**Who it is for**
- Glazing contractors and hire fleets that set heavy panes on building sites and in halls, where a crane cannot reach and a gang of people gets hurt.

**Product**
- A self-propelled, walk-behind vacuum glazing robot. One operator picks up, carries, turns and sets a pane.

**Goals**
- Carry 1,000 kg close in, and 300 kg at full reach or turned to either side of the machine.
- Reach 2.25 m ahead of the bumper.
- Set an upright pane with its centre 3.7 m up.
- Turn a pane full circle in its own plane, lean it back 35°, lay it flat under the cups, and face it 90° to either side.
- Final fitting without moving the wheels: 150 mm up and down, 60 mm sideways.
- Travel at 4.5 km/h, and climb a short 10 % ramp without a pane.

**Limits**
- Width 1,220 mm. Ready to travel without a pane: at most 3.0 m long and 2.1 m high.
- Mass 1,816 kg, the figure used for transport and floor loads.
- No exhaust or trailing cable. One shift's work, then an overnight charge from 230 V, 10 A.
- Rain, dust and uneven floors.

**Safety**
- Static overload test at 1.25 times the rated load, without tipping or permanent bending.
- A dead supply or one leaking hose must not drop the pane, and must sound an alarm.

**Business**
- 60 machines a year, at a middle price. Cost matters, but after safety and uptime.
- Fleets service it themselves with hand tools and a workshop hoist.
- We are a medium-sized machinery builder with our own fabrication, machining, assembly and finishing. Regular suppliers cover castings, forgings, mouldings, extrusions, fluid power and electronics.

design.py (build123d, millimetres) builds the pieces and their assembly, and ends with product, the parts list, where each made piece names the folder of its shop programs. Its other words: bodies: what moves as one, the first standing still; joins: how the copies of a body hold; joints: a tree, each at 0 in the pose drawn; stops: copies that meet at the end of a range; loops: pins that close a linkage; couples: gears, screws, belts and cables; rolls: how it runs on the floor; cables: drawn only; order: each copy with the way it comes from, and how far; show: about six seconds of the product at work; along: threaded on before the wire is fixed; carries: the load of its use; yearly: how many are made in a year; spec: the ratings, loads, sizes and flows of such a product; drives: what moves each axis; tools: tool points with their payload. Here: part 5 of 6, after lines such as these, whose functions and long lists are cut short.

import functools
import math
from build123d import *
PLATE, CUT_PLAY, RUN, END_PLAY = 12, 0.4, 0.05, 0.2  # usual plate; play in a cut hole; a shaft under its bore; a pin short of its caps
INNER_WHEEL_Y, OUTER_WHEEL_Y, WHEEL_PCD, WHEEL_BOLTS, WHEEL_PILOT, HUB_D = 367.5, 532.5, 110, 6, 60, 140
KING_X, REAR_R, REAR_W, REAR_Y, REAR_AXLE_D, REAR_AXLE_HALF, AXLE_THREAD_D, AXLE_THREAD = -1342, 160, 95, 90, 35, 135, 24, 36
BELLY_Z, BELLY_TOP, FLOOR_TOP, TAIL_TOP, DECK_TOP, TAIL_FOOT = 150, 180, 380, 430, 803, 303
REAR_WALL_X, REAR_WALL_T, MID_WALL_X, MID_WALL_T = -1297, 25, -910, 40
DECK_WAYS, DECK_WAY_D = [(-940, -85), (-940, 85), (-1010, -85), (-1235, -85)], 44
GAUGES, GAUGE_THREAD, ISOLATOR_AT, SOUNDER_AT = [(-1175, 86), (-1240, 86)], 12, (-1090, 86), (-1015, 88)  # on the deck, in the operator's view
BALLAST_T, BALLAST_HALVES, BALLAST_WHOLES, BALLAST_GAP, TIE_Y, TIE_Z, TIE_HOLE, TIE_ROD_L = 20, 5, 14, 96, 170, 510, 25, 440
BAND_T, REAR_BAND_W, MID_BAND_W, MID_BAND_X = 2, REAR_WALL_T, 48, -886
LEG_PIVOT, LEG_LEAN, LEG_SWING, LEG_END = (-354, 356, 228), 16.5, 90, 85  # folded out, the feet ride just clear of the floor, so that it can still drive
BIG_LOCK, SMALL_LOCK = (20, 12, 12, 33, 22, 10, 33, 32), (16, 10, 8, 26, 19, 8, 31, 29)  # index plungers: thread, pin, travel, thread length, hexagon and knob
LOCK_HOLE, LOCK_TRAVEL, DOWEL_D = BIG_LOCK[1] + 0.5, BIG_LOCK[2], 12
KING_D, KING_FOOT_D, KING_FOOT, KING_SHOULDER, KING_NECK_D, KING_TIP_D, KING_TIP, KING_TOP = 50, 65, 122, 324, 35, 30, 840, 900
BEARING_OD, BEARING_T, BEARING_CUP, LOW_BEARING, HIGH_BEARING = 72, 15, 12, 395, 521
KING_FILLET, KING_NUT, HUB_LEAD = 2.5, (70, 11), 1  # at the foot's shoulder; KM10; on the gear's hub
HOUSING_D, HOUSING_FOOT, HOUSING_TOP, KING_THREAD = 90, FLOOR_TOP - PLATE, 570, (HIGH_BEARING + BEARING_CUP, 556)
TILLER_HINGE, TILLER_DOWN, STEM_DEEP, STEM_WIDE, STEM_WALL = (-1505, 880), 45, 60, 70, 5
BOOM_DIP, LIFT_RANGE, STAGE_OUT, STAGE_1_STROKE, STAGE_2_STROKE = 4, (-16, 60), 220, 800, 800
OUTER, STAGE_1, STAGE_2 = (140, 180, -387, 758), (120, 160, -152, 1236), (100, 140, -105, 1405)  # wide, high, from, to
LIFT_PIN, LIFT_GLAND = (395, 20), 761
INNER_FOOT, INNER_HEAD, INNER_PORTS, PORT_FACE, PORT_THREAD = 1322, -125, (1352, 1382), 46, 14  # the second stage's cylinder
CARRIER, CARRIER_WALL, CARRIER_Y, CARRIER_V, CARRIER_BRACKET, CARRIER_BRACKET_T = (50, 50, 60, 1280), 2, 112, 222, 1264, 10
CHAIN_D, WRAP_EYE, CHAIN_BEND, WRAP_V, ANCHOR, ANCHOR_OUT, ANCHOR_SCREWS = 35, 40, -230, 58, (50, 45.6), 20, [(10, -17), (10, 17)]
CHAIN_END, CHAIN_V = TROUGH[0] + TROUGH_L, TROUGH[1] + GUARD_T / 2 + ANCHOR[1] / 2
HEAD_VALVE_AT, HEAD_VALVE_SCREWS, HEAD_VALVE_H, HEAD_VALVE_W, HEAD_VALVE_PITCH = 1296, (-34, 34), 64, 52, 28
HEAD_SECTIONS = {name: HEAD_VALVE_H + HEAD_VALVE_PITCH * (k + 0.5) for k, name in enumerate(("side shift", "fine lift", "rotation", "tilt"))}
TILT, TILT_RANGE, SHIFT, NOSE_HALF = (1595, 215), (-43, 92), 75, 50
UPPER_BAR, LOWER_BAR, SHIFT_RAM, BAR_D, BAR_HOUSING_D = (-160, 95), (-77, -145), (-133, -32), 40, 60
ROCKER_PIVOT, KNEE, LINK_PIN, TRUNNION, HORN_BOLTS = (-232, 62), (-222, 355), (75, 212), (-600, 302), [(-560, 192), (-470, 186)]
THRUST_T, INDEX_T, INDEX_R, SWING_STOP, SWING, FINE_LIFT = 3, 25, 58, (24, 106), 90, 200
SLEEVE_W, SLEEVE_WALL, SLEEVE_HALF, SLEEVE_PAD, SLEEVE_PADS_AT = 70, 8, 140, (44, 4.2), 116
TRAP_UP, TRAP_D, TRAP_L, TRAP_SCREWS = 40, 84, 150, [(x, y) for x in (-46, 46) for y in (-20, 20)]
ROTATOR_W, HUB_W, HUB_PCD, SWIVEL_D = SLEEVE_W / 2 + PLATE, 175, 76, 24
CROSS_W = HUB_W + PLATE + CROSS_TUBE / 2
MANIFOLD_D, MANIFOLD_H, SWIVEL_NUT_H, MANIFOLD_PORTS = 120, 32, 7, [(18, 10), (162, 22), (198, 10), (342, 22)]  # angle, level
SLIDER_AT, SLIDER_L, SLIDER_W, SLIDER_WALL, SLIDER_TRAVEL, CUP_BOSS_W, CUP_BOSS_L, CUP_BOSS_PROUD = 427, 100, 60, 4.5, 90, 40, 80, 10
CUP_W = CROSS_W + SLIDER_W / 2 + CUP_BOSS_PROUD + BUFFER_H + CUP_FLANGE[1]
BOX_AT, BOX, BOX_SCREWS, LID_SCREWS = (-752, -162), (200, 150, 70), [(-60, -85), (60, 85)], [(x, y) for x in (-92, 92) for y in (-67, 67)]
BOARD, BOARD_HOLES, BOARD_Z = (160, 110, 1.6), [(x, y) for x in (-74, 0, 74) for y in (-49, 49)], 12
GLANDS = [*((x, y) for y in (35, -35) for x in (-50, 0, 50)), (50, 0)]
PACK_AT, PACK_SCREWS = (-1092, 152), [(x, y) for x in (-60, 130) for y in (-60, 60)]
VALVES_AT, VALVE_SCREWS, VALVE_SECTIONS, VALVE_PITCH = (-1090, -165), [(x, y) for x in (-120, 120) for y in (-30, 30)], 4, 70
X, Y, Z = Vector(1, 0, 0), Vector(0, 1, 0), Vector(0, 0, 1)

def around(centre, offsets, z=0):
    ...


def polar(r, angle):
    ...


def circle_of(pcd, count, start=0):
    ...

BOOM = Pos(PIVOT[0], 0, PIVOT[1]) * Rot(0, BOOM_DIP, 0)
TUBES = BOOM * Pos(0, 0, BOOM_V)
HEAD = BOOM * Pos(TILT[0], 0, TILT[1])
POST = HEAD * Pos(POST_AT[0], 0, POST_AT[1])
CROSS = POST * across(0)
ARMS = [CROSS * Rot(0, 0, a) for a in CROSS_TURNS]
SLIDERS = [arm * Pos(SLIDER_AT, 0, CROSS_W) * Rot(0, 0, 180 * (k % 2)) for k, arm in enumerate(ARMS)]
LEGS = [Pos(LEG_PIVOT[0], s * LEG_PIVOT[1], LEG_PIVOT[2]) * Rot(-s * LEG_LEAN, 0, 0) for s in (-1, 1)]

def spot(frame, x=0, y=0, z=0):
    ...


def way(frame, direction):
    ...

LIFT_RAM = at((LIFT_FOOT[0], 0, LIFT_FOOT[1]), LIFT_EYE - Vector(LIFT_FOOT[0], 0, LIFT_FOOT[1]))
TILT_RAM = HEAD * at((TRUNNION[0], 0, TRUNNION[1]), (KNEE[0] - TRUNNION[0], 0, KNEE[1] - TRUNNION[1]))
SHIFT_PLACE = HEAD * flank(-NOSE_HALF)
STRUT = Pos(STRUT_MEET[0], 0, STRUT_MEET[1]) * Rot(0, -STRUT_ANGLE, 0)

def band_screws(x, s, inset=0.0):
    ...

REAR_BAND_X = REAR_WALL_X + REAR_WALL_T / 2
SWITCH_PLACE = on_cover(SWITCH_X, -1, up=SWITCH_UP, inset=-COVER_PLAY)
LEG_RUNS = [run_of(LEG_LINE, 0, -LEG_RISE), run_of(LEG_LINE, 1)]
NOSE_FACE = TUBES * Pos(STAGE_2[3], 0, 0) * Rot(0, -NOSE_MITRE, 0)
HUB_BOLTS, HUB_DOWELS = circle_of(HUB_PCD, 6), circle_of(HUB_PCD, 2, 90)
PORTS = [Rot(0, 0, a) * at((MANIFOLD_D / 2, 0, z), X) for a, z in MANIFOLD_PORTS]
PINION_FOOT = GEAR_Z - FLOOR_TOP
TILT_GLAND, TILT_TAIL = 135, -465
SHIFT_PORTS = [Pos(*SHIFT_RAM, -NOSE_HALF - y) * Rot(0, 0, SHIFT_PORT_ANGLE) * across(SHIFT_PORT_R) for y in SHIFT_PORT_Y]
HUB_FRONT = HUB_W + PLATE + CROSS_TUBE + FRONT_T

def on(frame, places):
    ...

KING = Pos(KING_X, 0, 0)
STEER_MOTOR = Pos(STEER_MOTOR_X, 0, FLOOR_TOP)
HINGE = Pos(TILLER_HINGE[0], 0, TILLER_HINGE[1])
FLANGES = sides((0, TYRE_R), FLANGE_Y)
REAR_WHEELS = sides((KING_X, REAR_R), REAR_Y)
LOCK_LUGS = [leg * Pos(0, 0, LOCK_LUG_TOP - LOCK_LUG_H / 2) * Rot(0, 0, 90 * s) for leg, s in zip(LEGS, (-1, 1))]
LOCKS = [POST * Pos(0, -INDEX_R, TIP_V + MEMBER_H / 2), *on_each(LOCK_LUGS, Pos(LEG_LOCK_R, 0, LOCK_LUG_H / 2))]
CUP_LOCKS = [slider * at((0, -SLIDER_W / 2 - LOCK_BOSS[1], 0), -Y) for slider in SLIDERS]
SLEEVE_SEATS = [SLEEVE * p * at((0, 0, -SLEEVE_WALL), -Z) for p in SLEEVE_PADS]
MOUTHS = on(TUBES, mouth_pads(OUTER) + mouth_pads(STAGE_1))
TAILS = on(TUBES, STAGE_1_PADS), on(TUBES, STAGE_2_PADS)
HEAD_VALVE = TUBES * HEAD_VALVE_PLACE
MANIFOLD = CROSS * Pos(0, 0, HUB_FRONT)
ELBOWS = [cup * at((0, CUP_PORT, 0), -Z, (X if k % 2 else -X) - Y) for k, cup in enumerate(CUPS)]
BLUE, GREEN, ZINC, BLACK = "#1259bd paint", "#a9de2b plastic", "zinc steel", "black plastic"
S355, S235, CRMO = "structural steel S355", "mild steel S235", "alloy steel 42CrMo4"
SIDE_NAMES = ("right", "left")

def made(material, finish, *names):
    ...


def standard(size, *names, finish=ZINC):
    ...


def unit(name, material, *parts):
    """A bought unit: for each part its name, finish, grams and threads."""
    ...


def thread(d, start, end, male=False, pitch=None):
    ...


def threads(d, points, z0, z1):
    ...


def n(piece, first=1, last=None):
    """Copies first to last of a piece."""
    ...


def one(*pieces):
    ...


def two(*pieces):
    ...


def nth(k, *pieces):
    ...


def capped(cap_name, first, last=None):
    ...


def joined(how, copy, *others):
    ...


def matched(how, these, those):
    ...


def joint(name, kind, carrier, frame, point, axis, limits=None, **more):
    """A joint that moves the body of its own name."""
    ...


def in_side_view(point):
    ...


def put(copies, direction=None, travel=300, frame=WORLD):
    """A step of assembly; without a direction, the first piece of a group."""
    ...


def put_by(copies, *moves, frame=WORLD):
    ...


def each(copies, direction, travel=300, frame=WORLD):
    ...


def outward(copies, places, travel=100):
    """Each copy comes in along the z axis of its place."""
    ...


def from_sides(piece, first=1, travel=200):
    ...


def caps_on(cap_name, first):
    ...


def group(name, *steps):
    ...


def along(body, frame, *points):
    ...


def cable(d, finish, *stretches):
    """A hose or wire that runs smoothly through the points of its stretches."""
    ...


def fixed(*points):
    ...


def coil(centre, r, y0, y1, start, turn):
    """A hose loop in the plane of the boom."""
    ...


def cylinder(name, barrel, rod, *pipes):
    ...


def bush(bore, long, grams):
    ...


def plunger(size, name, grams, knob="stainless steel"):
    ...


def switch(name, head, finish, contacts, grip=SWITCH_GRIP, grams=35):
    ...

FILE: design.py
PIECES = {
    **made(S355, BLUE, "Belly plate", "Right side plate", "Left side plate", "Rear bulkhead", "Mid bulkhead", "Floor plate", "Tail deck", "Tail plate", "Deck", "Bumper", "Tow lug", "Bonnet tab", "Battery stop", "Foot lug",
           "Tower post", "Tower strut", "Tower cheek", "Pivot boss", "Kingpin housing", "Leg base", "Leg quadrant", "Leg lug", "Leg root", "Lock lug", "Leg end plate", "Leg knee", "Leg tube",
           "Tiller hub", "Tiller arm", "Tiller cheek", "Tiller stop", "Stem foot", "Stem crank", "Stem neck", "Hinge sleeve",
           "Outer boom", "Outer collar", "Boom end", "Boom cheek", "Lift lug", "Barrel lug", "Trough bracket", "Beacon stand", "First stage", "Stage collar", "Rod lug", "Pin block",
           "Outer sole", "Stage sole", "Sole gusset", "Mouth cheek", "Top strap", "Lift seat",
           "Second stage", "Nose plate", "Nose doubler", "Nose cheek", "Bar housing", "Carrier bracket", "Wire anchor", "Right carriage plate", "Left carriage plate", "Tilt tie", "Rocker tie",
           "Rocker", "Tilt link", "C plate", "Tip boss", "Upper member", "Lower member", "Lift sleeve", "Sleeve lug", "Rotator plate"),
    **made(S235, BLUE, "Rear band", "Mid band", "Switch plate", "Pendant holder", "Hose guard", "Hose tray", "Chain trough", "Well plate", "Floor weight"),
    **made(S235, "black paint", "Hose carrier"),
    **made(S355, "blackened steel", "Head post", "Index plate"),
    **made(S235, ZINC, "Ballast half", "Ballast plate", "Battery shelf", "Pad keeper", "Pin cap", "Small cap", "Pivot cap", "Gear guard", "Wide shim", "Narrow shim", "Wide cradle shim", "Narrow cradle shim"),
    **made("galvanised steel DX51D", ZINC, "Wide tail shim", "Narrow tail shim", "Wide saddle shim", "Narrow saddle shim"),
    **made(S355, ZINC, "Trunnion plate", "Rear hub plate", "Front hub plate", "Cross arm", "Arm sleeve", "Cup slider", "Lock boss", "Cup boss", "Stem washer", "Cradle keeper"),
    **made(CRMO, ZINC, "Kingpin", "Rear axle", "Leg pin", "Lift pin", "Pivot pin", "Telescope pin", "Nose pin", "Tail pin", "Cup stem", "Rod button"),
    **made(CRMO, "chrome", "Guide bar", "Tilt shaft", "Rocker shaft", "Knee shaft", "Link pin"),
    **made("steel C45", "blackened steel", "Steering gear", "Steering pinion"),
    **made("aluminium 6061-T6", "aluminium", "Wheel spacer", "Vacuum manifold", "Cup disc", "Carrier guide"),
    **made("aluminium 5052-H32", "#a9de2b paint", "Right panel", "Left panel"),
    **made("ASA", GREEN, "Bonnet"),
    **made("PA6", BLACK, "Wide mouth pad", "Narrow mouth pad", "Wide tail pad", "Narrow tail pad", "Wide saddle pad", "Narrow saddle pad", "Wide cradle pad", "Narrow cradle pad"),
    **made("acetal (POM)", BLACK, "Sleeve pad"),
    **made("phosphor bronze", "bronze", "Thrust washer"),
    **made("rubber NBR", "#35363a rubber", "Cup pad"),
    **made("FR4", "green", "Control board"),
    **standard(f"ROD M20x{TIE_ROD_L}", "Tie rod"), **standard("ISO7089 M20", "Washer M20"), **standard("ISO7040 M20", "Tie nut"), **standard("ISO7089 M24", "Washer M24"), **standard("ISO10511 M24x1.5", "Axle nut"),
    **standard("ISO7040 M16", "Stem nut"), **standard("ISO7040 M12", "Tiller nut"),
    **standard("ISO4017 M12x110", "Tiller bolt"), **standard("ISO4017 M12x30", "Wheel bolt"), **standard("ISO4017 M10x35", "Cradle bolt"), **unit("friction lining washer 40 x 12.5 x 2.5", "bakelite", ("Friction washer", "#4a4038 plastic", 6)),
    **standard("ISO7380 M6x16", "Band screw"), **standard("ISO7380 M6x10", "Bonnet screw", "Holder screw"), **standard("ISO7380 M5x10", "Grip screw"),
    **standard("ISO7380 M4x10", "Chain screw"), **standard("ISO7380 M4x12", "Switch plate screw"), **standard("ISO10511 M4", "Switch plate nut"), **standard("ORING 21x2", "Manifold seal", finish="black rubber"),
    **standard("ISO7380 M8x16", "Shift screw", "Cup screw"), **standard("ISO7380 M8x25", "Shift rod screw"),
    **standard("ISO10642 M8x20", "Pin cap screw", "Small cap screw", "Pivot cap screw"), **standard("ISO10642 M12x50", "Fine lift rod screw"),
    **standard("ISO4762 M3x8", "Board screw"), **standard("ISO4762 M4x12", "Lid screw", "Inlet screw"), **standard("ISO4762 M5x20", "Pad screw"),
    **standard("ISO4762 M5x10", "Beacon screw", "Vacuum screw", "Sensor screw", "Trap screw"),
    **standard("ISO4762 M5x6", "Slider stop"), **standard("ISO4762 M6x10", "Earth screw"), **standard("ISO4762 M6x16", "Unit screw"), **standard("ISO4762 M6x35", "Guide screw"), **standard("ISO4762 M6x70", "Head valve screw", "Clamp screw"),
    **standard("ISO4762 M8x20", "Motor screw", "Shelf screw", "Fine lift screw"), **standard("ISO4762 M8x25", "Floor screw"),
    **standard("ISO4762 M10x25", "Hub screw"), **standard("ISO4762 M10x70", "Arm screw"), **standard("ISO4762 M12x25", "Rotator screw"), **standard("ISO4762 M12x40", "Spacer screw"),
    **standard("ISO4762 M16x45", "Axle screw"), **standard("ISO4762 M16x30", "Horn screw", finish="blackened steel"), **standard("ISO4762 M20x45", "Tip screw", finish="blackened steel"),
    **standard("ISO4026 M8x10", "Stem screw", "Tail pin screw"), **standard("ISO2338 12x24", "Hub dowel"), **standard("ISO2338 12x30", "Leg stop"), **standard("ISO2338 12x50", "Swing stop"),
    **unit("wrapped composite bush 50 x 55 x 40", "steel strip with bronze and PTFE lining", ("Pivot bush", "tin-plated steel", 125)),
    **bush(40, 30, 60), **bush(40, 20, 40), **bush(35, 30, 52), **bush(30, 30, 45), **bush(30, 20, 30),
    **unit("composite thrust washer 20 x 36 x 1.5", "steel strip with bronze and PTFE lining", ("Slip washer", "tin-plated steel", 8)), **unit("large washer ISO7093 M12, 37 x 3", "steel", ("Rod washer", ZINC, 22)),
    **unit("taper roller bearing 32910, 50 x 72 x 15", "bearing steel 100Cr6", ("Bearing cup", "ground steel", 65), ("Bearing cone", "ground steel", 125)),
    **unit("rotary shaft seal 65 x 80 x 8, DIN 3760", "rubber NBR", ("Lower kingpin seal", "black rubber", 21)), **unit("rotary shaft seal 35 x 80 x 12, DIN 3760", "rubber NBR", ("Upper kingpin seal", "black rubber", 45)),
    **unit("self-locking slotted nut KM10, M50x1.5", "steel", ("Kingpin nut", ZINC, 140, thread(KING_D, (0, 0, 0), (0, 0, KING_NUT[1]), pitch=1.5))),
    **unit("parallel key DIN6885 A 14 x 9 x 40", "steel C45", ("Gear key", "steel", 37)), **unit("parallel key DIN6885 A 8 x 7 x 40", "steel C45", ("Tiller key", "steel", 17)),
    **plunger(BIG_LOCK, "Plunger", 66), **plunger(SMALL_LOCK, "Cup lock", 38, "blackened steel"),
    **unit("rubber grommet for a 44 mm hole, 44 x 36, 12 mm panel", "rubber EPDM", ("Deck grommet", "black rubber", 12)),
    **unit("rubber grommet for a 40 mm hole, 40 x 36, 6 mm panel", "rubber EPDM", ("Bracket grommet", "black rubber", 5)),
    **unit("ribbed tube plug 70 x 60 with cord grip for a 10 mm lead", "LDPE", ("Stem plug", BLACK, 35)),
    **unit("mains inlet 230 V 10 A with earth contact, fuse and cap, IP65", "PA6 and brass", ("Mains inlet", BLACK, 45)), **unit("ring terminal M6, 1.5 mm2", "copper", ("Earth lug", "tin-plated steel", 0.7)),
    **unit("ribbed tube plug 50 x 50", "LDPE", ("Arm plug", BLACK, 18)), **unit("nylon foot with ribbed plug for tube 60 x 60", "PA6", ("Leg foot", "white plastic", 240)),
    **unit("edge protection bush for tube 50 x 50", "LDPE", ("Carrier bush", BLACK, 12)), **unit("self-adhesive EPDM foam strip 60 x 6", "foam", ("Battery pad", "black rubber", 19)),
    **unit("rubber hollow buffer 44 x 25 x 20", "rubber NR", ("Cup buffer", "black rubber", 23)),
    **{end: {"bought": f"energy chain 50 x 35, radius 55, 1.4 m: {end.split()[0].lower()} end link", "material": "PA6-GF30", "finish": BLACK, "grams": 70, "threads": threads(4, ANCHOR_SCREWS, -ANCHOR[1] / 2, 10 - ANCHOR[1] / 2)}
       for end in ("Fixed chain end", "Moving chain end")},
    **unit("two-part hose clamp with spacer, bore 35, DIN 3015", "aluminium", ("Hose clamp", "aluminium", 190)),
    **unit("long banjo union M14x1.5 for an 8 mm pipe, 315 bar", "steel", ("Port union", ZINC, 120, thread(PORT_THREAD, (0, 0, 0), (0, 0, -12), True, 1.5))),
    **unit("straight hose end M10x1 for a DN4 hose, 315 bar", "steel", ("Shift union", ZINC, 15, thread(10, (0, 0, 0), (0, 0, -9), True, 1))),
    **unit("hose barb fitting M10x1, hose 8 mm", "brass", ("Hose nipple", "nickel", 16, thread(10, (0, 0, 0), (0, 0, -9), True, 1))),
    **unit("elbow hose barb fitting M10x1, hose 8 mm", "brass", ("Hose elbow", "nickel", 30, thread(10, (0, 0, 0), (0, 0, -8), True, 1))),
    **unit("pneumatic industrial wheel 456 x 155 on an 8 inch rim, for twinning at 165, 1400 kg", "steel and rubber", ("Front rim", "silver paint", 5500), ("Front tyre", "black rubber", 10500)),
    **unit("polyurethane-tyred wheel 320 x 95 with ball bearings, bore 35, 1500 kg", "steel and rubber", ("Rear hub", "black paint", 5500), ("Rear tyre", "black rubber", 5500)),
    **unit("transaxle gear motor 24 V 2 kW, 40:1, with differential, encoder and spring brake", "cast iron and steel", ("Transaxle", "dark grey paint", 72000),
           ("Half shaft", "steel", 4500, *threads(12, circle_of(WHEEL_PCD, WHEEL_BOLTS), 0, -20))),
    **unit("planetary servo gear motor 24 V 200 W, 60 N m, 24 rpm, with encoder, brake and CAN driver", "steel", ("Steering motor", "black paint", 4800),
           ("Steering shaft", "steel", 300, *threads(8, [(0, 0)], PINION_FOOT + END_PLAY, PINION_FOOT + 18))),
    **unit("tiller head with drive paddles, reversing pad and steering-force sensor, CAN", "PA6-GF30", ("Tiller head", "#46484d plastic", 1900), ("Drive paddle", "#14994a plastic", 30), ("Reversing pad", "red plastic", 80)),
    **unit("traction battery 12 V 150 Ah, AGM, M8 posts", "lead-acid in ABS", ("Battery", "dark grey plastic", 45000)),
    **unit("diaphragm vacuum pump 24 V 60 W, 35 l/min", "aluminium", ("Vacuum pump", "aluminium", 1800)),
    **unit("vacuum reservoir 2 l with filter, check valve, three vacuum switches and 24 V 5 W release valve", "steel", ("Vacuum tank", "grey paint", 2500)),
    **unit("vacuum gauge 50, -1 to 0 bar, back entry M12x1.5 with hose barb", "steel and brass", ("Vacuum gauge", "black paint", 85, thread(GAUGE_THREAD, (0, 0, 0), (0, 0, -PLATE), True, 1.5)), ("Gauge dial", "white paint", 2)),
    **unit("twin vacuum filter and water trap, 2 x 0.35 l", "aluminium", ("Vacuum trap", BLUE, 900)),

    **unit("sealed enclosure 200 x 150 x 74 with seven cable glands, IP65", "PC", ("Control box", "light grey plastic", 380, *threads(4, LID_SCREWS, BOX[2], BOX[2] - 12), *threads(3, BOARD_HOLES, BOARD_Z, BOARD_Z - 8)),
           ("Control lid", "light grey plastic", 140)),
    **unit("on-board battery charger 230 V to 24 V 25 A, sealed, isolated, with output fuse", "aluminium", ("Charger", "aluminium", 3200)),
    **unit("contactor 24 V 350 A, coil 12 W", "PA6 and copper", ("Contactor", BLACK, 850)),
    **unit("fuse box with 325 A and 175 A strip fuses and two 20 A blade fuses", "PA6 and copper", ("Main fuse", BLACK, 300)),
    **unit("traction controller 24 V 300 A with brake output, CAN", "aluminium", ("Traction controller", "dark grey paint", 1500)),
    **unit("hydraulic power pack 24 V 3 kW, 7 l/min, 230 bar, with 14 l tank, filter and relief valve, filled", "steel", ("Power pack", "black paint", 36000, *threads(8, PACK_SCREWS, 0, 16))),
    **unit("proportional valve block, 4 sections with port relief valves, 24 V, CAN", "aluminium", ("Valve block", "aluminium", 13000, *threads(8, VALVE_SCREWS, 0, 16))),
    **unit("proportional valve block, 4 sections with shock valves, 250 bar, 24 V 60 W, CAN", "steel", ("Head valve block", ZINC, 5000)),
    **unit("wired pendant with stop button and two hard-wired release buttons, 24 V, CAN", "aluminium", ("Pendant", "#1c2a26 plastic", 800)), **standard("MAGNET 30x5", "Pendant magnet", finish="nickel"),
    **unit("inclinometer 24 V, CAN", "aluminium", ("Inclinometer", BLACK, 90)), **unit("draw-wire sensor 3 m, 24 V, CAN", "aluminium", ("Length sensor", BLACK, 700)),
    **unit("contactless magnetic angle sensor 24 V, CAN", "aluminium", ("Swing sensor", BLACK, 80)), **standard("MAGNET 12x5", "Swing magnet", finish="nickel"),
    **unit("LED beacon 24 V 6 W", "PC", ("Beacon base", "silver plastic", 160), ("Beacon lens", "#ff7a10 plastic", 120)),
    **unit("yellow legend disc for a 22 mm stop button", "PVC", ("Stop legend", "#f5e01a plastic", 6)),
    **switch("mushroom-head stop switch for a 22.5 hole, 24 V 6 A, two break contacts", "Stop button", "red plastic", "Stop contacts"),
    **switch("ignition lock for a 22.5 hole, 24 V 6 A, off and on", "Key switch", "chrome", "Key contacts"),
    **switch("industrial push button 22 mm, momentary, 1 NO, lit 24 V", "Start button", "#1c9be6 plastic", "Start contacts"),
    **switch("battery isolator for a 22.5 hole, 24 V 500 A, M10 studs", "Isolator knob", "red plastic", "Isolator", PLATE, 280),
    **switch("low-vacuum and power-failure sounder for a 22.5 hole, 95 dB, with back-up cell, arming loop and 24 V quiet input", "Sounder", BLACK, "Sounder terminals", PLATE),
    **cylinder("90/50 x 450, eye ends, with counterbalance valve and pressure sensor", ("Lift barrel", BLUE, 23000), ("Lift rod", "chrome", 14500), ("Lift pipe", ZINC, 250)),
    **cylinder("63/40 x 800, eye ends, with holding valve and pipes", ("Telescope barrel", BLUE, 13000), ("Telescope rod", "chrome", 11200), ("Telescope feed pipe", "chrome", 600), ("Telescope pipe", ZINC, 300)),
    **cylinder("63/45 x 800, cross tubes, with 300 mm stop tube and holding valve",
               ("Inner barrel", BLUE, 14000, *[thread(PORT_THREAD, (-PORT_FACE, 0, INNER_FOOT - u), (14 - PORT_FACE, 0, INNER_FOOT - u), pitch=1.5) for u in INNER_PORTS]), ("Inner rod", "chrome", 19600)),
    **cylinder("80/35 x 470, trunnion and cross tube, with double holding valve", ("Tilt barrel", BLUE, 14500), ("Tilt rod", "chrome", 8400), ("Tilt pipe", ZINC, 200)),
    **cylinder("32/16 x 75, front flange, double wall with both ports at the front, with check valves",
               ("Shift barrel", BLUE, 900, *[thread(10, spot(port), spot(port, z=-10), pitch=1) for port in SHIFT_PORTS]), ("Shift rod", "chrome", 190, *threads(8, [(0, 0)], 0, -20))),
    **cylinder("50/25 x 200, middle flange, with check valves and CAN position transducer", ("Fine lift barrel", BLUE, 3500), ("Fine lift rod", "chrome", 1100, *threads(12, [(0, 0)], 0, -30))),
    **unit("hydraulic worm rotator 62:1, 1 kN m, with orbit motor, inclinometer and two-channel vacuum swivel", "ductile iron and steel", ("Rotator", BLUE, 12000),
           ("Rotator flange", ZINC, 5200, *threads(10, HUB_BOLTS, HUB_W - ROTATOR_W, HUB_W - ROTATOR_W - 20), thread(20, (0, 0, HUB_FRONT + MANIFOLD_H - ROTATOR_W), (0, 0, HUB_FRONT + MANIFOLD_H + SWIVEL_NUT_H - ROTATOR_W), True, 1.5)),
           ("Swivel nut", "brass", 60, thread(20, (0, 0, 0), (0, 0, SWIVEL_NUT_H), pitch=1.5))),
}
PIECES["Kingpin"]["threads"] = [thread(KING_D, (0, 0, KING_THREAD[0]), (0, 0, KING_THREAD[1]), True, 1.5)]
PIECES["Rear axle"]["threads"] = [thread(AXLE_THREAD_D, (0, 0, s * (REAR_AXLE_HALF + 2.5)), (0, 0, s * (REAR_AXLE_HALF + AXLE_THREAD)), True, 1.5) for s in (-1, 1)]
PIECES["Rear bulkhead"]["threads"] = threads(20, [(-TIE_Y, TIE_Z), (TIE_Y, TIE_Z)], 0, REAR_WALL_T)

BODIES = {
    "frame": one("Belly plate"),
    **{f"{side} drive": nth(k, "Half shaft", "Wheel spacer") + n("Front rim", 2 * k - 1, 2 * k) + n("Front tyre", 2 * k - 1, 2 * k) + n("Spacer screw", 6 * k - 5, 6 * k) + n("Wheel bolt", 6 * k - 5, 6 * k)
       for k, side in enumerate(SIDE_NAMES, 1)},
    "steering": one("Kingpin", "Kingpin nut", "Gear key", "Tiller key", "Gear guard", "Steering gear", "Rear axle", "Tiller hub", "Tiller arm", "Tiller bolt", "Tiller nut")
    + two("Bearing cone", "Tiller cheek", "Tiller stop", "Friction washer") + two("Washer M24", "Axle nut") + capped("Pin cap", 17),
    "steering pinion": one("Steering shaft", "Steering pinion") + capped("Small cap", 11),
    **{f"{side} rear wheel": nth(k, "Rear hub", "Rear tyre") for k, side in enumerate(SIDE_NAMES, 1)},
    "tiller": one("Stem foot", "Stem crank", "Stem neck", "Hinge sleeve", "Stem plug", "Tiller head", "Reversing pad") + two("Drive paddle", "Grip screw"),
    **{f"{side} leg": nth(k, "Leg root", "Lock lug", "Leg end plate", "Leg knee", "Leg tube", "Leg foot") + n("Plunger body", k + 1) for k, side in enumerate(SIDE_NAMES, 1)},
    **{f"{side} leg lock": n("Plunger pin", k + 1) for k, side in enumerate(SIDE_NAMES, 1)},
    "lift barrel": one("Lift barrel", "Lift pipe"),
    "lift rod": one("Lift rod"),
    "lift": one("Outer boom", "Outer collar", "Boom end", "Pivot pin", "Beacon stand", "Beacon base", "Beacon lens", "Inclinometer", "Length sensor", "Telescope barrel", "Telescope feed pipe", "Telescope pipe", "Telescope pin")
    + one("Hose tray", "Chain trough", "Fixed chain end", "Carrier guide") + two("Boom cheek", "Lift lug", "Barrel lug", "Hose guard", "Trough bracket", "Chain screw", "Guide screw", "Beacon screw")
    + one("Outer sole", "Top strap", "Lift seat", "Wide cradle pad", "Wide cradle shim", "Cradle keeper") + two("Sole gusset", "Mouth cheek", "Cradle bolt", "Bracket grommet")
    + n("Lift pin", 2) + n("Sensor screw", 1, 4) + n("Wide mouth pad", 1, 3) + n("Wide shim", 1, 3) + n("Pad keeper", 1, 3) + n("Pad screw", 1, 6)
    + capped("Pivot cap", 1, 2) + capped("Pin cap", 3, 4) + capped("Small cap", 1, 2),
    "telescope 1": one("First stage", "Stage collar", "Tail pin", "Pin block", "Tail pin screw", "Inner rod", "Telescope rod", "Wide saddle pad", "Wide saddle shim") + two("Rod lug") + n("Telescope pin", 2)
    + one("Stage sole", "Narrow cradle pad", "Narrow cradle shim") + n("Sole gusset", 3, 4) + n("Cradle keeper", 2) + n("Cradle bolt", 3, 4)
    + n("Wide tail pad", 1, 3) + n("Wide tail shim", 1, 3) + n("Narrow mouth pad", 1, 3) + n("Narrow shim", 1, 3) + n("Pad keeper", 4, 6) + n("Pad screw", 7, 12) + capped("Small cap", 3, 4),
    "telescope 2": one("Second stage", "Nose plate", "Nose pin", "Inner barrel", "Carrier bracket", "Hose carrier", "Carrier bush", "Moving chain end", "Wire anchor", "Head valve block", "Shift barrel")
    + one("Narrow saddle pad", "Narrow saddle shim") + n("Narrow tail pad", 1, 3) + n("Narrow tail shim", 1, 3)
    + two("Nose doubler", "Nose cheek", "Bar housing", "Port union", "Head valve screw", "Shift screw", "Shift union") + n("Chain screw", 3, 4) + n("Bush 40x30", 1, 4) + capped("Small cap", 5, 6),
    "side shift": one("Right carriage plate", "Left carriage plate", "Tilt tie", "Rocker tie", "Shift rod", "Shift rod screw") + two("Guide bar", "Bush 30x30", "Trunnion plate")
    + n("Bush 40x30", 5, 6) + n("Bush 30x20", 3, 4) + n("Horn screw", 1, 4) + n("Tip boss", 5, 6) + capped("Pin cap", 5, 8),
    "tilt barrel": one("Tilt barrel", "Tilt pipe"),
    "tilt rod": one("Tilt rod"),
    "rockers": one("Rocker shaft") + two("Rocker", "Bush 40x20") + capped("Pin cap", 11, 12),
    "links": one("Knee shaft") + two("Tilt link", "Link pin") + capped("Pin cap", 13, 16),
    "tilt": one("Tilt shaft", "Upper member", "Lower member", "Swing stop", "Thrust washer", "Plunger body", "Swing sensor") + two("C plate", "Bush 30x20", "Bush 35x30") + n("Sensor screw", 5, 6)
    + n("Tip boss", 1, 4) + n("Tip screw", 1, 4) + capped("Pin cap", 9, 10),
    "swing lock": one("Plunger pin"),
    "swing": one("Head post", "Index plate", "Fine lift rod", "Fine lift rod screw", "Rod button", "Rod washer", "Slip washer", "Swing magnet"),
    "fine lift": one("Lift sleeve", "Sleeve lug", "Rotator plate", "Rotator", "Fine lift barrel", "Vacuum trap") + n("Trap screw", 1, 4) + n("Sleeve pad", 1, 8) + n("Fine lift screw", 1, 4) + n("Rotator screw", 1, 4),
    "rotation": one("Rotator flange", "Rear hub plate", "Front hub plate", "Vacuum manifold", "Swivel nut") + n("Hub screw", 1, 6) + n("Cross arm", 1, 4) + n("Arm screw", 1, 8)
    + n("Hose nipple", 1, 4) + n("Slider stop", 1, 8) + n("Arm plug", 1, 4) + two("Hub dowel") + n("Arm sleeve", 1, 8) + n("Manifold seal", 1, 3),
    **{f"cup {k} lock": n("Cup lock pin", k) for k in range(1, 5)},
    **{f"cup {k}": nth(k, "Cup slider", "Lock boss", "Cup lock body", "Cup boss", "Cup buffer", "Cup stem", "Stem screw", "Stem washer", "Stem nut", "Cup disc", "Cup pad", "Hose elbow") + n("Cup screw", 4 * k - 3, 4 * k) for k in range(1, 5)},
}

SIDE_PLATES = one("Right side plate", "Left side plate")

# All welds are MAG welds. Screws without a lock nut go in with threadlocker, and the hose fittings with thread sealant.
# Cut edges that are neither tumbled nor chamfered by a program are dressed by hand before painting, together with the welds.
# Tip, horn and arm screws are of class 12.9; pins and shafts are of 42CrMo4 as supplied, quenched and tempered.
JOINS = [
    *joined("weld", "Belly plate-1", "Mid bulkhead-1", *SIDE_PLATES, *two("Foot lug", "Bonnet tab", "Battery stop")),
    *[j for k, plate in enumerate(SIDE_PLATES, 1) for j in joined("weld", plate, *one("Floor plate", "Tail deck", "Tail plate", "Well plate", "Bumper"), f"Leg base-{k}")],
    *matched("weld", two("Leg base") * 2, two("Leg quadrant", "Leg lug")), *matched("weld", two("Leg root"), two("Lock lug")),
    *joined("weld", "Floor plate-1", *one("Rear bulkhead", "Mid bulkhead", "Tower post")),
    *joined("weld", "Tail deck-1", *one("Rear bulkhead", "Kingpin housing")), ["Rear bulkhead-1", "Kingpin housing-1", "weld"], *joined("weld", "Floor weight-1", *one("Well plate", "Mid bulkhead")),
    *joined("weld", "Deck-1", *one("Rear bulkhead", "Mid bulkhead", "Tower post", "Tower strut")),
    *joined("weld", "Bumper-1", *two("Tow lug")), ["Tower post-1", "Tower strut-1", "weld"],
    *[j for cheek in two("Tower cheek") for j in joined("weld", cheek, *one("Tower post", "Tower strut", "Pivot boss"))],
    *joined("press", "Pivot boss-1", *two("Pivot bush")), *joined("press", "Kingpin housing-1", *two("Bearing cup"), *one("Lower kingpin seal", "Upper kingpin seal")),
    *joined("press", "Leg quadrant-1", *n("Leg stop", 1, 2)), *joined("press", "Leg quadrant-2", *n("Leg stop", 3, 4)),
    *matched("weld", two("Leg root", "Leg knee"), two("Leg end plate") * 2), *matched("weld", two("Leg knee"), two("Leg tube")), *matched("press", two("Leg tube"), two("Leg foot")),
    *joined("press", "Kingpin-1", "Rear axle-1", *two("Bearing cone")), *joined("glue", "Pendant-1", *two("Pendant magnet")), *joined("magnet", "Tower strut-1", *two("Pendant magnet")),
    *matched("crimp", one("Lift barrel", "Tilt barrel", "Telescope barrel", "Telescope barrel"), one("Lift pipe", "Tilt pipe", "Telescope pipe", "Telescope feed pipe")),
    *[j for cheek in two("Tiller cheek") for j in joined("weld", cheek, *one("Tiller hub", "Tiller arm"), *two("Tiller stop"))],
    *joined("weld", "Stem crank-1", *one("Stem foot", "Stem neck")), ["Stem foot-1", "Hinge sleeve-1", "weld"], ["Stem foot-1", "Stem plug-1", "press"],
    *joined("weld", "Outer boom-1", *one("Outer collar", "Outer sole", "Top strap", "Lift seat", "Boom end"), *two("Boom cheek", "Mouth cheek", "Barrel lug", "Hose guard", "Trough bracket")),
    *joined("weld", "Lift seat-1", *two("Lift lug")), *[j for plate in one("Outer sole", "Outer collar") for j in joined("weld", plate, *two("Mouth cheek", "Sole gusset"))],
    *[j for plate in one("Stage sole", "Stage collar") for j in joined("weld", plate, *n("Sole gusset", 3, 4))], *matched("weld", one("Outer sole", "Stage sole"), one("Outer collar", "Stage collar")),
    *matched("weld", two("Boom cheek"), one("Hose tray", "Chain trough")), *joined("weld", "Chain trough-1", *two("Trough bracket")), ["Hose guard-2", "Beacon stand-1", "weld"],
    *joined("weld", "First stage-1", *one("Stage collar", "Stage sole", "Pin block"), *two("Rod lug")),
    *joined("weld", "Second stage-1", *one("Nose plate", "Carrier bracket", "Wire anchor")), ["Carrier bracket-1", "Hose carrier-1", "weld"],
    ["Hose carrier-1", "Carrier bush-1", "press"], *joined("glue", "Battery shelf-1", *two("Battery pad")), ["Beacon lens-1", "Beacon base-1", "snap"],
    *[j for cheek in two("Nose cheek") for j in joined("weld", cheek, "Nose plate-1", *two("Bar housing"))],
    *[j for doubler in two("Nose doubler") for j in joined("weld", doubler, *one("Second stage", "Nose plate"))],
    *joined("press", "Bar housing-1", *n("Bush 40x30", 1, 2)), *joined("press", "Bar housing-2", *n("Bush 40x30", 3, 4)),
    *[j for plate in one("Right carriage plate", "Left carriage plate") for j in joined("weld", plate, *one("Tilt tie", "Rocker tie"))],
    *joined("press", "Tilt tie-1", *n("Bush 40x30", 5, 6)), *joined("press", "Rocker tie-1", *two("Bush 30x30")),
    *matched("press", two("Rocker"), two("Bush 40x20")), *matched("press", two("C plate", "Trunnion plate"), n("Bush 30x20", 1, 4)),
    *joined("weld", "C plate-1", *n("Tip boss", 1, 2)), *joined("weld", "C plate-2", *n("Tip boss", 3, 4)), *matched("weld", one("Right carriage plate", "Left carriage plate"), n("Tip boss", 5, 6)),
    *matched("press", one("Upper member", "Lower member"), two("Bush 35x30")), ["Upper member-1", "Swing stop-1", "press"],
    ["Head post-1", "Index plate-1", "weld"], ["Head post-1", "Swing magnet-1", "glue"],
    *joined("weld", "Lift sleeve-1", *one("Sleeve lug", "Rotator plate")), *joined("press", "Rotator flange-1", *two("Hub dowel")),
    *[j for k in range(1, 5) for j in joined("weld", f"Cross arm-{k}", *n("Arm sleeve", 2 * k - 1, 2 * k))], *matched("weld", n("Cup slider", 1, 4), n("Lock boss", 1, 4)),
    *matched("press", n("Cross arm", 1, 4), n("Arm plug", 1, 4)), *matched("weld", n("Cup slider", 1, 4), n("Cup boss", 1, 4)), *matched("glue", n("Cup disc", 1, 4), n("Cup pad", 1, 4)),
]

ORIGIN = (0, 0, 0)
# A hand pulls each lock pin, and the spring inside its plunger drives it home. The cups also give a few millimetres on their buffers
JOINTS = [
    *[joint(f"{side} drive", "hinge", "frame", place, ORIGIN, Z * s) for side, place, s in zip(SIDE_NAMES, FLANGES, (-1, 1))],
    joint("steering", "hinge", "frame", KING, (0, 0, LOW_BEARING), Z, (-90, 90)),
    joint("steering pinion", "hinge", "frame", STEER_MOTOR, ORIGIN, Z),
    *[joint(f"{side} rear wheel", "hinge", "steering", place, ORIGIN, Z * s) for side, place, s in zip(SIDE_NAMES, REAR_WHEELS, (-1, 1))],
    joint("tiller", "hinge", "steering", HINGE, ORIGIN, -Y, (0, TILLER_DOWN), holds_by=["Friction washer-1", "Stem foot-1"]),
    *[joint(f"{side} leg", "hinge", "frame", LEGS[k], ORIGIN, Z * (1 - 2 * k), (0, LEG_SWING), after={f"{side} leg lock": LOCK_TRAVEL}, holds_by=[f"Plunger pin-{k + 2}", f"Leg quadrant-{k + 1}"]) for k, side in enumerate(SIDE_NAMES)],
    *[joint(f"{side} leg lock", "slide", f"{side} leg", LOCKS[k + 1], ORIGIN, Z, (0, LOCK_TRAVEL), holds_by="hand") for k, side in enumerate(SIDE_NAMES)],
    joint("lift", "hinge", "frame", BOOM, ORIGIN, -Y, LIFT_RANGE),
    joint("lift barrel", "hinge", "frame", LIFT_RAM, ORIGIN, Y),
    joint("lift rod", "slide", "lift barrel", LIFT_RAM, (0, 0, LIFT_GLAND), Z, (-116, 334)),
    # The controller runs the first stage out first and in last, so that the second has its shortest overlap only at the least load
    joint("telescope 1", "slide", "lift", TUBES, (OUTER[3], 0, 0), X, (-STAGE_OUT, STAGE_1_STROKE - STAGE_OUT)),
    joint("telescope 2", "slide", "telescope 1", TUBES, (STAGE_1[3], 0, 0), X, (0, STAGE_2_STROKE)),
    joint("side shift", "slide", "telescope 2", HEAD, in_side_view(UPPER_BAR), Y, (-SHIFT / 2, SHIFT / 2)),
    joint("tilt", "hinge", "side shift", HEAD, ORIGIN, Y, TILT_RANGE),
    joint("rockers", "hinge", "side shift", HEAD, in_side_view(ROCKER_PIVOT), Y),
    joint("links", "hinge", "rockers", HEAD, in_side_view(KNEE), Y),
    joint("tilt barrel", "hinge", "side shift", TILT_RAM, ORIGIN, Y),
    joint("tilt rod", "slide", "tilt barrel", TILT_RAM, (0, 0, TILT_GLAND), Z, (-205, 265)),
    joint("swing lock", "slide", "tilt", LOCKS[0], ORIGIN, Z, (0, LOCK_TRAVEL), holds_by="hand"),
    joint("swing", "hinge", "tilt", POST, ORIGIN, Z, (-SWING, SWING), after={"swing lock": LOCK_TRAVEL}, holds_by=["Plunger pin-1", "Index plate-1"]),
    # By its transducer, the controller keeps the fine lift in its upper half beyond 40 degrees of forward tilt; by the swing sensor, it ends the tilt at 65 when swung aside
    joint("fine lift", "slide", "swing", POST, ORIGIN, Z, (-FINE_LIFT / 2, FINE_LIFT / 2)),
    joint("rotation", "hinge", "fine lift", CROSS, (0, 0, HUB_W), Z, (-180, 180)),
    *[joint(f"cup {k}", "slide", "rotation", arm, (SLIDER_AT, 0, CROSS_W), X, (0, SLIDER_TRAVEL), after={f"cup {k} lock": SMALL_LOCK[2]}, holds_by=[f"Cup lock pin-{k}", f"Cross arm-{k}"])
      for k, arm in enumerate(ARMS, 1)],
    *[joint(f"cup {k} lock", "slide", f"cup {k}", place, ORIGIN, Z, (0, SMALL_LOCK[2]), holds_by="hand") for k, place in enumerate(CUP_LOCKS, 1)],
]

STOPS = [
    {"joint": "tiller", "at": 0, "between": ["Stem foot-1", "Tiller stop-1"]}, {"joint": "tiller", "at": TILLER_DOWN, "between": ["Stem foot-1", "Tiller stop-2"]},
    *[{"joint": f"{side} leg", "at": end, "between": [f"{piece}-{k + 1}", f"Leg stop-{2 * k + i + 1}"]} for k, side in enumerate(SIDE_NAMES) for i, (end, piece) in enumerate(((0, "Leg root"), (LEG_SWING, "Lock lug")))],
    *[{"joint": "swing", "at": end, "between": ["Index plate-1", "Swing stop-1"]} for end in (-SWING, SWING)],
    *[{"joint": f"cup {k}", "at": end, "between": [f"Cup slider-{k}", f"Slider stop-{k + 4 * i}"]} for k in range(1, 5) for i, end in enumerate((0, SLIDER_TRAVEL))],
]

CHASSIS = group(
    "chassis", put("Belly plate-1"), put(two("Foot lug"), Z), put(two("Battery stop"), Z), put(two("Bonnet tab"), Z), put("Mid bulkhead-1", Z), put("Floor plate-1", -X), put("Rear bulkhead-1", Z),
    put("Tail deck-1", Z), put("Kingpin housing-1", Z), put(SIDE_PLATES[0], -Y), put(SIDE_PLATES[1], Y), *each(one("Tail plate", "Well plate", "Floor weight"), -Z), put("Bumper-1", X), put(two("Tow lug"), X),
    *from_sides("Leg base"), *from_sides("Leg quadrant"), *from_sides("Leg lug"), put("Tower post-1", Z), put("Deck-1", Z, 600), put("Tower strut-1", -X),
    group("tower head", put("Pivot boss-1"), *from_sides("Tower cheek")), put("@tower head", Z),
    *from_sides("Pivot bush"), put(n("Leg stop", 1, 2), Z, 100, LEGS[0]), put(n("Leg stop", 3, 4), Z, 100, LEGS[1]))

STEERING = [
    group("kingpin", put("Kingpin-1"), put("Rear axle-1", -Y), put("Gear guard-1", Z, 700), put("Gear key-1", X), put("Steering gear-1", Z, 700),
          put("Lower kingpin seal-1", Z, 700), put(one("Bearing cone", "Bearing cup"), Z, 700),
          *[put(nth(k, "Rear hub", "Rear tyre"), Y * s) for k, s in ((1, -1), (2, 1))], *from_sides("Washer M24"), *from_sides("Axle nut")),
    put("@kingpin", -Z, 900), put(nth(2, "Bearing cone", "Bearing cup"), Z, 500), put("Kingpin nut-1", Z, 500), put("Upper kingpin seal-1", Z, 500), put("Tiller key-1", X, 30)]

RUNNING_GEAR = [
    put_by(one("Steering motor", "Steering shaft"), Z * 60, -Y * 400), put_by(n("Motor screw", 1, 4), Z * 300, -Y * 400),
    put("Steering pinion-1", -Z), put("Small cap-11", -Z), put("Small cap screw-11", -Z),
    put(one("Transaxle") + two("Half shaft"), Z, 500), put(n("Axle screw", 1, 4), Z),
    *[step for k, s in ((1, -1), (2, 1)) for step in (
        put(nth(2 * k - 1, "Front rim", "Front tyre"), Y * s), put(n("Wheel spacer", k), Y * s), put(n("Spacer screw", 6 * k - 5, 6 * k), Y * s),
        put(nth(2 * k, "Front rim", "Front tyre"), Y * s), put(n("Wheel bolt", 6 * k - 5, 6 * k), Y * s))]]

SUPPLY = [
    *each(two("Battery"), Z, 400), group("shelf", put("Battery shelf-1"), put(two("Battery pad"), -Z)), put("@shelf", Z, 400),
    put(n("Shelf screw", 1, 4), Z), put(two("Vacuum pump"), Z), put(two("Vacuum tank"), Z), put(n("Vacuum screw", 1, 8), Z),
    put(one("Lift barrel", "Lift pipe", "Lift rod"), X * 0.3 + Z, 900), put_by("Lift pin-1", -Y * 110, Z * 700), *caps_on("Pin cap", 1),
    put(one("Isolator knob", "Sounder"), Z, 50), put(one("Isolator", "Sounder terminals"), -Z, 50), *[put(nth(k, "Vacuum gauge", "Gauge dial"), Z, 50) for k in (1, 2)],
    put("Traction controller-1", -Y), put(n("Unit screw", 11, 12), X, 30), put("Power pack-1", Y), put("Valve block-1", -Y), put(n("Floor screw", 1, 8), -Z),
    put("Control box-1", Z, 700), put("Charger-1", Z, 700), put(two("Contactor"), Z, 700), put("Main fuse-1", Z, 700), put(n("Unit screw", 1, 10), Z, 700),
    put("Earth lug-1", Z, 700), put("Earth screw-1", Z, 700), put("Mains inlet-1", Y, 60), put(two("Inlet screw"), Y, 60), put(n("Deck grommet", 1, 4), Z, 30),
    put("Control board-1", Z, 700), put(n("Board screw", 1, 6), Z, 700), put("Control lid-1", Z, 700), put(n("Lid screw", 1, 4), Z, 700)]

BALLAST = [
    put(two("Tie rod"), -X), *[put(n("Ballast half", 2 * k - 1, 2 * k), -X, 450) for k in range(1, BALLAST_HALVES + 1)], *each(n("Ballast plate", 1, BALLAST_WHOLES), -X, 400),
    put(two("Washer M20"), -X), put(two("Tie nut"), -X)]

TILLER_AND_LEGS = [
    group("tiller fork", put("Tiller hub-1"), put("Tiller cheek-1", -Y), put("Tiller arm-1", Y), put(two("Tiller stop"), Y), put("Tiller cheek-2", Y)),
    put("@tiller fork", Z), put("Pin cap-17", Z), put("Pin cap screw-17", Z),
    group("tiller stem", put("Stem foot-1"), put("Hinge sleeve-1", -Y), put("Stem crank-1", Z), put("Stem neck-1", Z), put("Stem plug-1", -Z),
          put(one("Tiller head", "Reversing pad") + two("Drive paddle"), Z), *from_sides("Grip screw")),
    put("@tiller stem", Z), put(two("Friction washer"), Z, 100), put("Tiller bolt-1", -Y), put("Tiller nut-1", Y),
    *[step for k, (leg, side) in enumerate(zip(LEGS, SIDE_NAMES), 1) for step in (
        group(f"{side} stabiliser", put(n("Leg root", k)), put(n("Lock lug", k), X, 50, LOCK_LUGS[k - 1]), put(n("Leg end plate", k), -X), put(n("Leg knee", k), -X), put(n("Leg tube", k), -X), put(n("Leg foot", k), X, 100, leg * LEG_RUNS[1][3])),
        put(f"@{side} stabiliser", Y * (2 * k - 3), 300, leg), put(n("Leg pin", k), Z, 150, leg), put(nth(k + 1, "Plunger body", "Plunger pin"), Z, 150, leg),
        *[put(n(piece, 5 + 2 * k + i), Z * (1 - 2 * i), 60, leg) for i in (0, 1) for piece in ("Small cap", "Small cap screw")])]]


def past_carrier(k):
    """The way along a tube's face by which mouth pad k misses the hose carrier."""
    return Z * 3, Y * (200 if k % 3 else -200)


def keepers_on(mouth):
    """The keepers of the outer mouth (0) or the first stage's (1), and their screws."""
    return [*[put_by(copies, *moves, frame=MOUTHS[k]) for k in range(3 * mouth, 3 * mouth + 3)
              for copies, moves in ((n("Pad keeper", k + 1), (Z * 3, Y * 5, Z * 200)), (n("Pad screw", 2 * k + 1, 2 * k + 2), (X * 22, Z * 200 + Y * 100)))],
            put(n("Cradle keeper", mouth + 1), -Z, 100, BOOM), put_by(n("Cradle bolt", 2 * mouth + 1, 2 * mouth + 2), X * 38, -Z * 100, frame=BOOM)]


def tail_pads_on(size, places):
    return [step for kind in ("shim", "pad") for step in outward(one(f"{size} saddle {kind}") + n(f"{size} tail {kind}", 1, 3), places)]


TELESCOPE = [
    *[group(f"shimmed pad {k + first}", put(n(f"{size} mouth pad", k)), put(n(f"{size} shim", k), Z, 15, MOUTHS[k + first - 1])) for size, first in (("Wide", 0), ("Narrow", 3)) for k in range(1, 4)],
    group("nose", put("Nose plate-1"), put("Nose cheek-1", X, 200, NOSE_FACE), put("Nose cheek-2", X, 200, NOSE_FACE), put(two("Bar housing"), -Y)),
    group("second stage", put("Second stage-1"), put("@nose", X, 100, NOSE_FACE), *from_sides("Nose doubler"), put("Wire anchor-1", -Z, 100, BOOM),
          put("Carrier bracket-1", Y), put("Hose carrier-1", -X, 300, BOOM), *from_sides("Bush 40x30", 1), *from_sides("Bush 40x30", 3),
          put(one("Inner barrel", "Inner rod"), -X, 1600, BOOM), put("Nose pin-1", -Y), *caps_on("Small cap", 5),
          *tail_pads_on("Narrow", TAILS[1]), *[put_by(f"@shimmed pad {k + 1}", *past_carrier(k), frame=MOUTHS[k]) for k in range(3, 6)], *each(one("Narrow cradle pad", "Narrow cradle shim"), -Z, 100, BOOM)),
    group("first stage", put("First stage-1"), put("Stage collar-1", X, 100, BOOM), put("Stage sole-1", -Z, 100, BOOM), put(n("Sole gusset", 3, 4), X, 100, BOOM), put(two("Rod lug"), Z, 100, BOOM), put("Pin block-1", -X, 100, BOOM),
          put("@second stage", X, 1500, BOOM), *keepers_on(1), *each(two("Port union"), -Z, 100, BOOM),
          put("Tail pin-1", -Y), put("Tail pin screw-1", -X, 100, BOOM), put("Carrier bush-1", X, 30, BOOM), put("Moving chain end-1", -X, 50, BOOM), put(n("Chain screw", 3, 4), Z, 30, BOOM), *tail_pads_on("Wide", TAILS[0])),
    group("boom", put("Outer boom-1"), put("Outer collar-1", X, 100, BOOM), put("Outer sole-1", -Z, 100, BOOM), *from_sides("Mouth cheek"), put(two("Sole gusset"), X, 100, BOOM),
          put("Top strap-1", Z, 100, BOOM), put("Lift seat-1", -Z, 100, BOOM), put("Boom end-1", -X, 100, BOOM), put(two("Lift lug"), -Z, 100, BOOM), put(two("Barrel lug"), Z, 100, BOOM),
          *from_sides("Boom cheek"), put(two("Trough bracket"), Y), put("Hose tray-1", -Y), put("Chain trough-1", Y), put(two("Hose guard"), Z, 100, BOOM), put("Beacon stand-1", Z, 100, BOOM),
          put(two("Bracket grommet"), -X, 30, BOOM), put("Fixed chain end-1", X, 60, BOOM), put(two("Chain screw"), -Z, 30, BOOM), put("@first stage", X, 1100, BOOM),
          *[put_by(f"@shimmed pad {k + 1}", X * 160, *past_carrier(k), frame=MOUTHS[k]) for k in range(3)], *[put_by(copy, X * 100, -Z * 100, frame=BOOM) for copy in one("Wide cradle pad", "Wide cradle shim")],
          *keepers_on(0), put("Carrier guide-1", Y), put(two("Guide screw"), X, 50, BOOM),
          put(one("Telescope barrel", "Telescope rod", "Telescope feed pipe", "Telescope pipe"), Z, 200, BOOM), put(two("Telescope pin"), -Y), *caps_on("Small cap", 1), *caps_on("Small cap", 3),
          put("Inclinometer-1", Y), put(n("Sensor screw", 1, 2), Y), put("Length sensor-1", -Z, 100, BOOM), put(n("Sensor screw", 3, 4), -Z, 100, BOOM),
          put("Beacon base-1", Z, 100, BOOM), put(two("Beacon screw"), Z, 100, BOOM), put("Beacon lens-1", Z, 100, BOOM), put("Head valve block-1", Z, 200, BOOM), put(two("Head valve screw"), Z, 200, BOOM)),
    put("@boom", Z, 500), put("Pivot pin-1", -Y), *caps_on("Pivot cap", 1), put("Lift pin-2", -Y), *caps_on("Pin cap", 3)]

HEAD_STEPS = [
    put(one("Shift barrel", "Shift rod"), -Y), put(two("Shift screw"), -Y), put_by(two("Shift union"), way(SHIFT_PLACE * SHIFT_PORTS[0], Z * 30), way(HEAD, X * 200)),
    group("carriage", put("Right carriage plate-1"), put(one("Tilt tie", "Rocker tie"), Y), put("Left carriage plate-1", Y), *from_sides("Tip boss", 5), *from_sides("Bush 40x30", 5), *from_sides("Bush 30x30")),
    put("@carriage", Z, 600, BOOM), put(two("Guide bar"), -Y, 300), *caps_on("Pin cap", 5), *caps_on("Pin cap", 7), put("Shift rod screw-1", -Y),
    group("tilt cylinder", put(one("Tilt barrel", "Tilt pipe", "Tilt rod")), *from_sides("Trunnion plate"), *from_sides("Bush 30x20", 3)),
    put("@tilt cylinder", Z, 300, BOOM), put(n("Horn screw", 1, 2), -Y), put(n("Horn screw", 3, 4), Y), put(one("Rocker shaft", "Tilt shaft"), -Y, 350),
    *from_sides("Rocker"), *from_sides("Bush 40x20"), *caps_on("Pin cap", 11), put("Knee shaft-1", -Y, 400),
    group("sleeve", put("Lift sleeve-1"), put("Rotator plate-1", X, 100, POST), put("Sleeve lug-1", Y),
          *[put_by(f"Sleeve pad-{k + 1}", way(seat, Z * SLEEVE_WALL), way(POST, Z * (100 if k < 4 else -100))) for k, seat in enumerate(SLEEVE_SEATS)],
          put(one("Fine lift barrel", "Fine lift rod"), -Z, 450, POST), put(n("Fine lift screw", 1, 4), -Z, 200, POST), put(one("Rotator", "Rotator flange"), X, 100, POST), put(n("Rotator screw", 1, 4), X, 200, POST),
          put("Rod washer-1", Z, 100, POST), put("Vacuum trap-1", -X, 100, POST), put(n("Trap screw", 1, 4), -X, 200, POST)),
    group("upper member", put("Upper member-1"), put(one("Bush 35x30", "Swing stop"), -Z, 100, POST)),
    group("lower member", put("Lower member-1"), put("Bush 35x30-2", Z, 100, POST)),
    group("post", put("Head post-1"), put("Index plate-1", Z, 100, POST), put("Swing magnet-1", Z, 30, POST), put("@sleeve", -Z, 700, POST),
          *each(one("Slip washer", "Rod button", "Fine lift rod screw"), Z, 100, POST), put("Thrust washer-1", -Z, 100, POST), put("@lower member", -Z, 100, POST), put("@upper member", Z, 100, POST), put(one("Plunger body", "Plunger pin"), Z, 100, POST),
          put("Swing sensor-1", Z, 100, POST), put(n("Sensor screw", 5, 6), Z, 100, POST)),
    *[group(f"{side} C plate", put(n("C plate", k)), put(n("Tip boss", 2 * k - 1, 2 * k), Y * s), put(n("Bush 30x20", k), Y * s), put(n("Link pin", k), -Y * s)) for k, side, s in zip((1, 2), SIDE_NAMES, (-1, 1))],
    put("@right C plate", -Y), put("@left C plate", Y), *caps_on("Pin cap", 9), put("@post", X, 300, POST), put(n("Tip screw", 1, 2), -Y), put(n("Tip screw", 3, 4), Y),
    *from_sides("Tilt link"), *caps_on("Pin cap", 13), *caps_on("Pin cap", 15)]

CROSS_STEPS = [
    *[group(f"arm {k}", put(n("Cross arm", k)), put(n("Arm sleeve", 2 * k - 1, 2 * k), Z, 100, CROSS)) for k in range(1, 5)],
    put(two("Hub dowel"), Z, 200, CROSS), put("Rear hub plate-1", Z, 200, CROSS), put(n("Hub screw", 1, 6), Z, 200, CROSS),
    *[put(f"@arm {k}", Z, 200, CROSS) for k in range(1, 5)], put("Front hub plate-1", Z, 200, CROSS), put(n("Arm screw", 1, 8), Z, 200, CROSS),
    *each(n("Manifold seal", 1, 3), Z, 100, CROSS), put("Vacuum manifold-1", Z, 100, CROSS), put("Swivel nut-1", Z, 100, CROSS), *outward(n("Hose nipple", 1, 4), on(MANIFOLD, PORTS), 40), put(n("Slider stop", 1, 4), Z, 100, CROSS),
    *[step for k, (arm, slider) in enumerate(zip(ARMS, SLIDERS), 1) for step in (
        group(f"slider {k}", put(n("Cup slider", k)), put(n("Cup boss", k), Y, 50, slider), put(n("Lock boss", k), -Y, 50, slider)),
        put(f"@slider {k}", X, 300, arm), put(nth(k, "Cup lock body", "Cup lock pin"), -Y, 50, slider), put(n("Slider stop", k + 4), Z, 100, CROSS), put(n("Arm plug", k), X, 50, arm),
        group(f"suction cup {k}", put(n("Cup disc", k)), put(n("Cup pad", k), Z, 50, CROSS), put(nth(k, "Cup stem", "Hose elbow"), -Z, 50, CROSS), put(n("Cup screw", 4 * k - 3, 4 * k), -Z, 100, CROSS),
              put(n("Cup buffer", k), -Z, 100, CROSS)),
        put(f"@suction cup {k}", Z, 200, CROSS), put(n("Stem washer", k), -Z, 50, CROSS), put(n("Stem nut", k), -Z, 50, CROSS), put(n("Stem screw", k), Y, 50, slider))]]

COVERS = [
    group("bonnet", put("Bonnet-1"), put("Switch plate-1", Z, 50, SWITCH_PLACE), put(n("Switch plate screw", 1, 4), Z, 50, SWITCH_PLACE),
          put(n("Switch plate nut", 1, 4), -Z, 20, SWITCH_PLACE), put("Stop legend-1", Z, 50, SWITCH_PLACE),
          put(one("Stop button", "Key switch", "Start button"), Z, 50, SWITCH_PLACE), put(one("Stop contacts", "Key contacts", "Start contacts"), -Z, 50, SWITCH_PLACE)),
    put_by("@bonnet", Z * 195, X * 400, Z * 110, -Y * 1200), *from_sides("Bonnet screw", 1, 30), put("Right panel-1", -Y), put("Left panel-1", Y), *from_sides("Rear band"), *from_sides("Mid band"),
    *outward(n("Band screw", 1, 16), [p for s in (-1, 1) for x in (REAR_BAND_X, MID_BAND_X) for p in band_screws(x, s)], 40),
    group("pendant", put("Pendant-1"), put(two("Pendant magnet"), -Z, 20, STRUT)), put_by("@pendant", Z * 10, -Y * 400, frame=STRUT),
    put("Pendant holder-1", -Y, 50), put(two("Holder screw"), -Y, 50), *from_sides("Hose clamp"), put(n("Clamp screw", 1, 2), -Y), put(n("Clamp screw", 3, 4), Y)]

DECK_EXIT, BOOM_EXIT = (*DECK_WAYS[3], 785), (*DECK_WAYS[1], 785)  # where leads enter or leave their wraps
CARRIER_END, BEACON_SPLICE, WRAP_END, HEAD_SPLICE = (CARRIER[3], CARRIER_Y, CARRIER_V), (-80, CARRIER_Y, WRAP_V), (CHAIN_END, CARRIER_Y, WRAP_V), (-300, 42, 140)
CHAIN_R, U_BEND_R, U_BEND_U = (CARRIER_V - CHAIN_V) / 2, (CHAIN_V - WRAP_V) / 2, 720
VACUUM_SPLICES, VALVE_TOP = [(-500, -135, 560), (-500, -60, 580)], FLOOR_TOP + 135

ISOLATOR_IN, ISOLATOR_OUT = around(ISOLATOR_AT, [(15, 42), (-15, 42)], DECK_TOP - PLATE - 28)
CARRIAGE_COIL = ((-135, 226), 74)  # centre and radius of the hose loops that pay out tilt, swing and fine lift
TRAP_OUTLETS = [(y, TRAP_UP + z) for a in (237, 213) for y, z in [polar(TRAP_D / 2 + 1, a)]]  # across and up the post
RUBBER, RED_LEAD, PALE_HOSE = "black rubber", "red rubber", "#dfe3ea plastic"


def from_board(k, *points):
    """A lead from connector k of the control board, up through its gland."""
    return fixed(*(p for z in (BOARD_Z + 12, BOX[2], BOX[2] + 25) for p in around(BOX_AT, [GLANDS[k]], BELLY_TOP + z)), *points)


def vacuum_way(inlet, outlet):
    return {"of": "air", "bar": 0.75, "in": list(inlet), "out": list(outlet), "bore": 3}


def u_bend(d, finish, y, outside=0):
    """A line from the wrap's end up to the energy chain's fixed end."""
    low, high = WRAP_V - outside, CHAIN_V + outside
    return cable(d, finish, along("lift", BOOM, (CHAIN_END, y, low), (U_BEND_U - 10, y, low), *coil((U_BEND_U, WRAP_V + U_BEND_R), U_BEND_R + outside, y, y, -90, 180), (U_BEND_U - 10, y, high), (CHAIN_END, y, high)))


def from_section(name, y=0):
    """Lines that leave the front of a section of the head's valve block."""
    return along("telescope 2", HEAD_VALVE, (HEAD_VALVE_W / 2, y, HEAD_SECTIONS[name]), (HEAD_VALVE_W / 2 + 14, y, HEAD_SECTIONS[name]))


def cup_hose(k):
    """Its bow pays out the slider's travel."""
    sx, sy = ((1, 1), (-1, 1), (-1, -1), (1, -1))[k]
    bow = [(x * sx, y * sy, CUP_W - 18) for x, y in ((215, 68), (290, 125), (292, 208), (225, 270), (176, 318))]
    return cable(13, PALE_HOSE, along("rotation", MANIFOLD * PORTS[k], (0, 0, 26), (0, 0, 50)), along("rotation", CROSS, *bow[:2]),
                 along(f"cup {k + 1}", CROSS, *bow[2:]), along(f"cup {k + 1}", ELBOWS[k], (52, 0, 11), (28, 0, 11)))
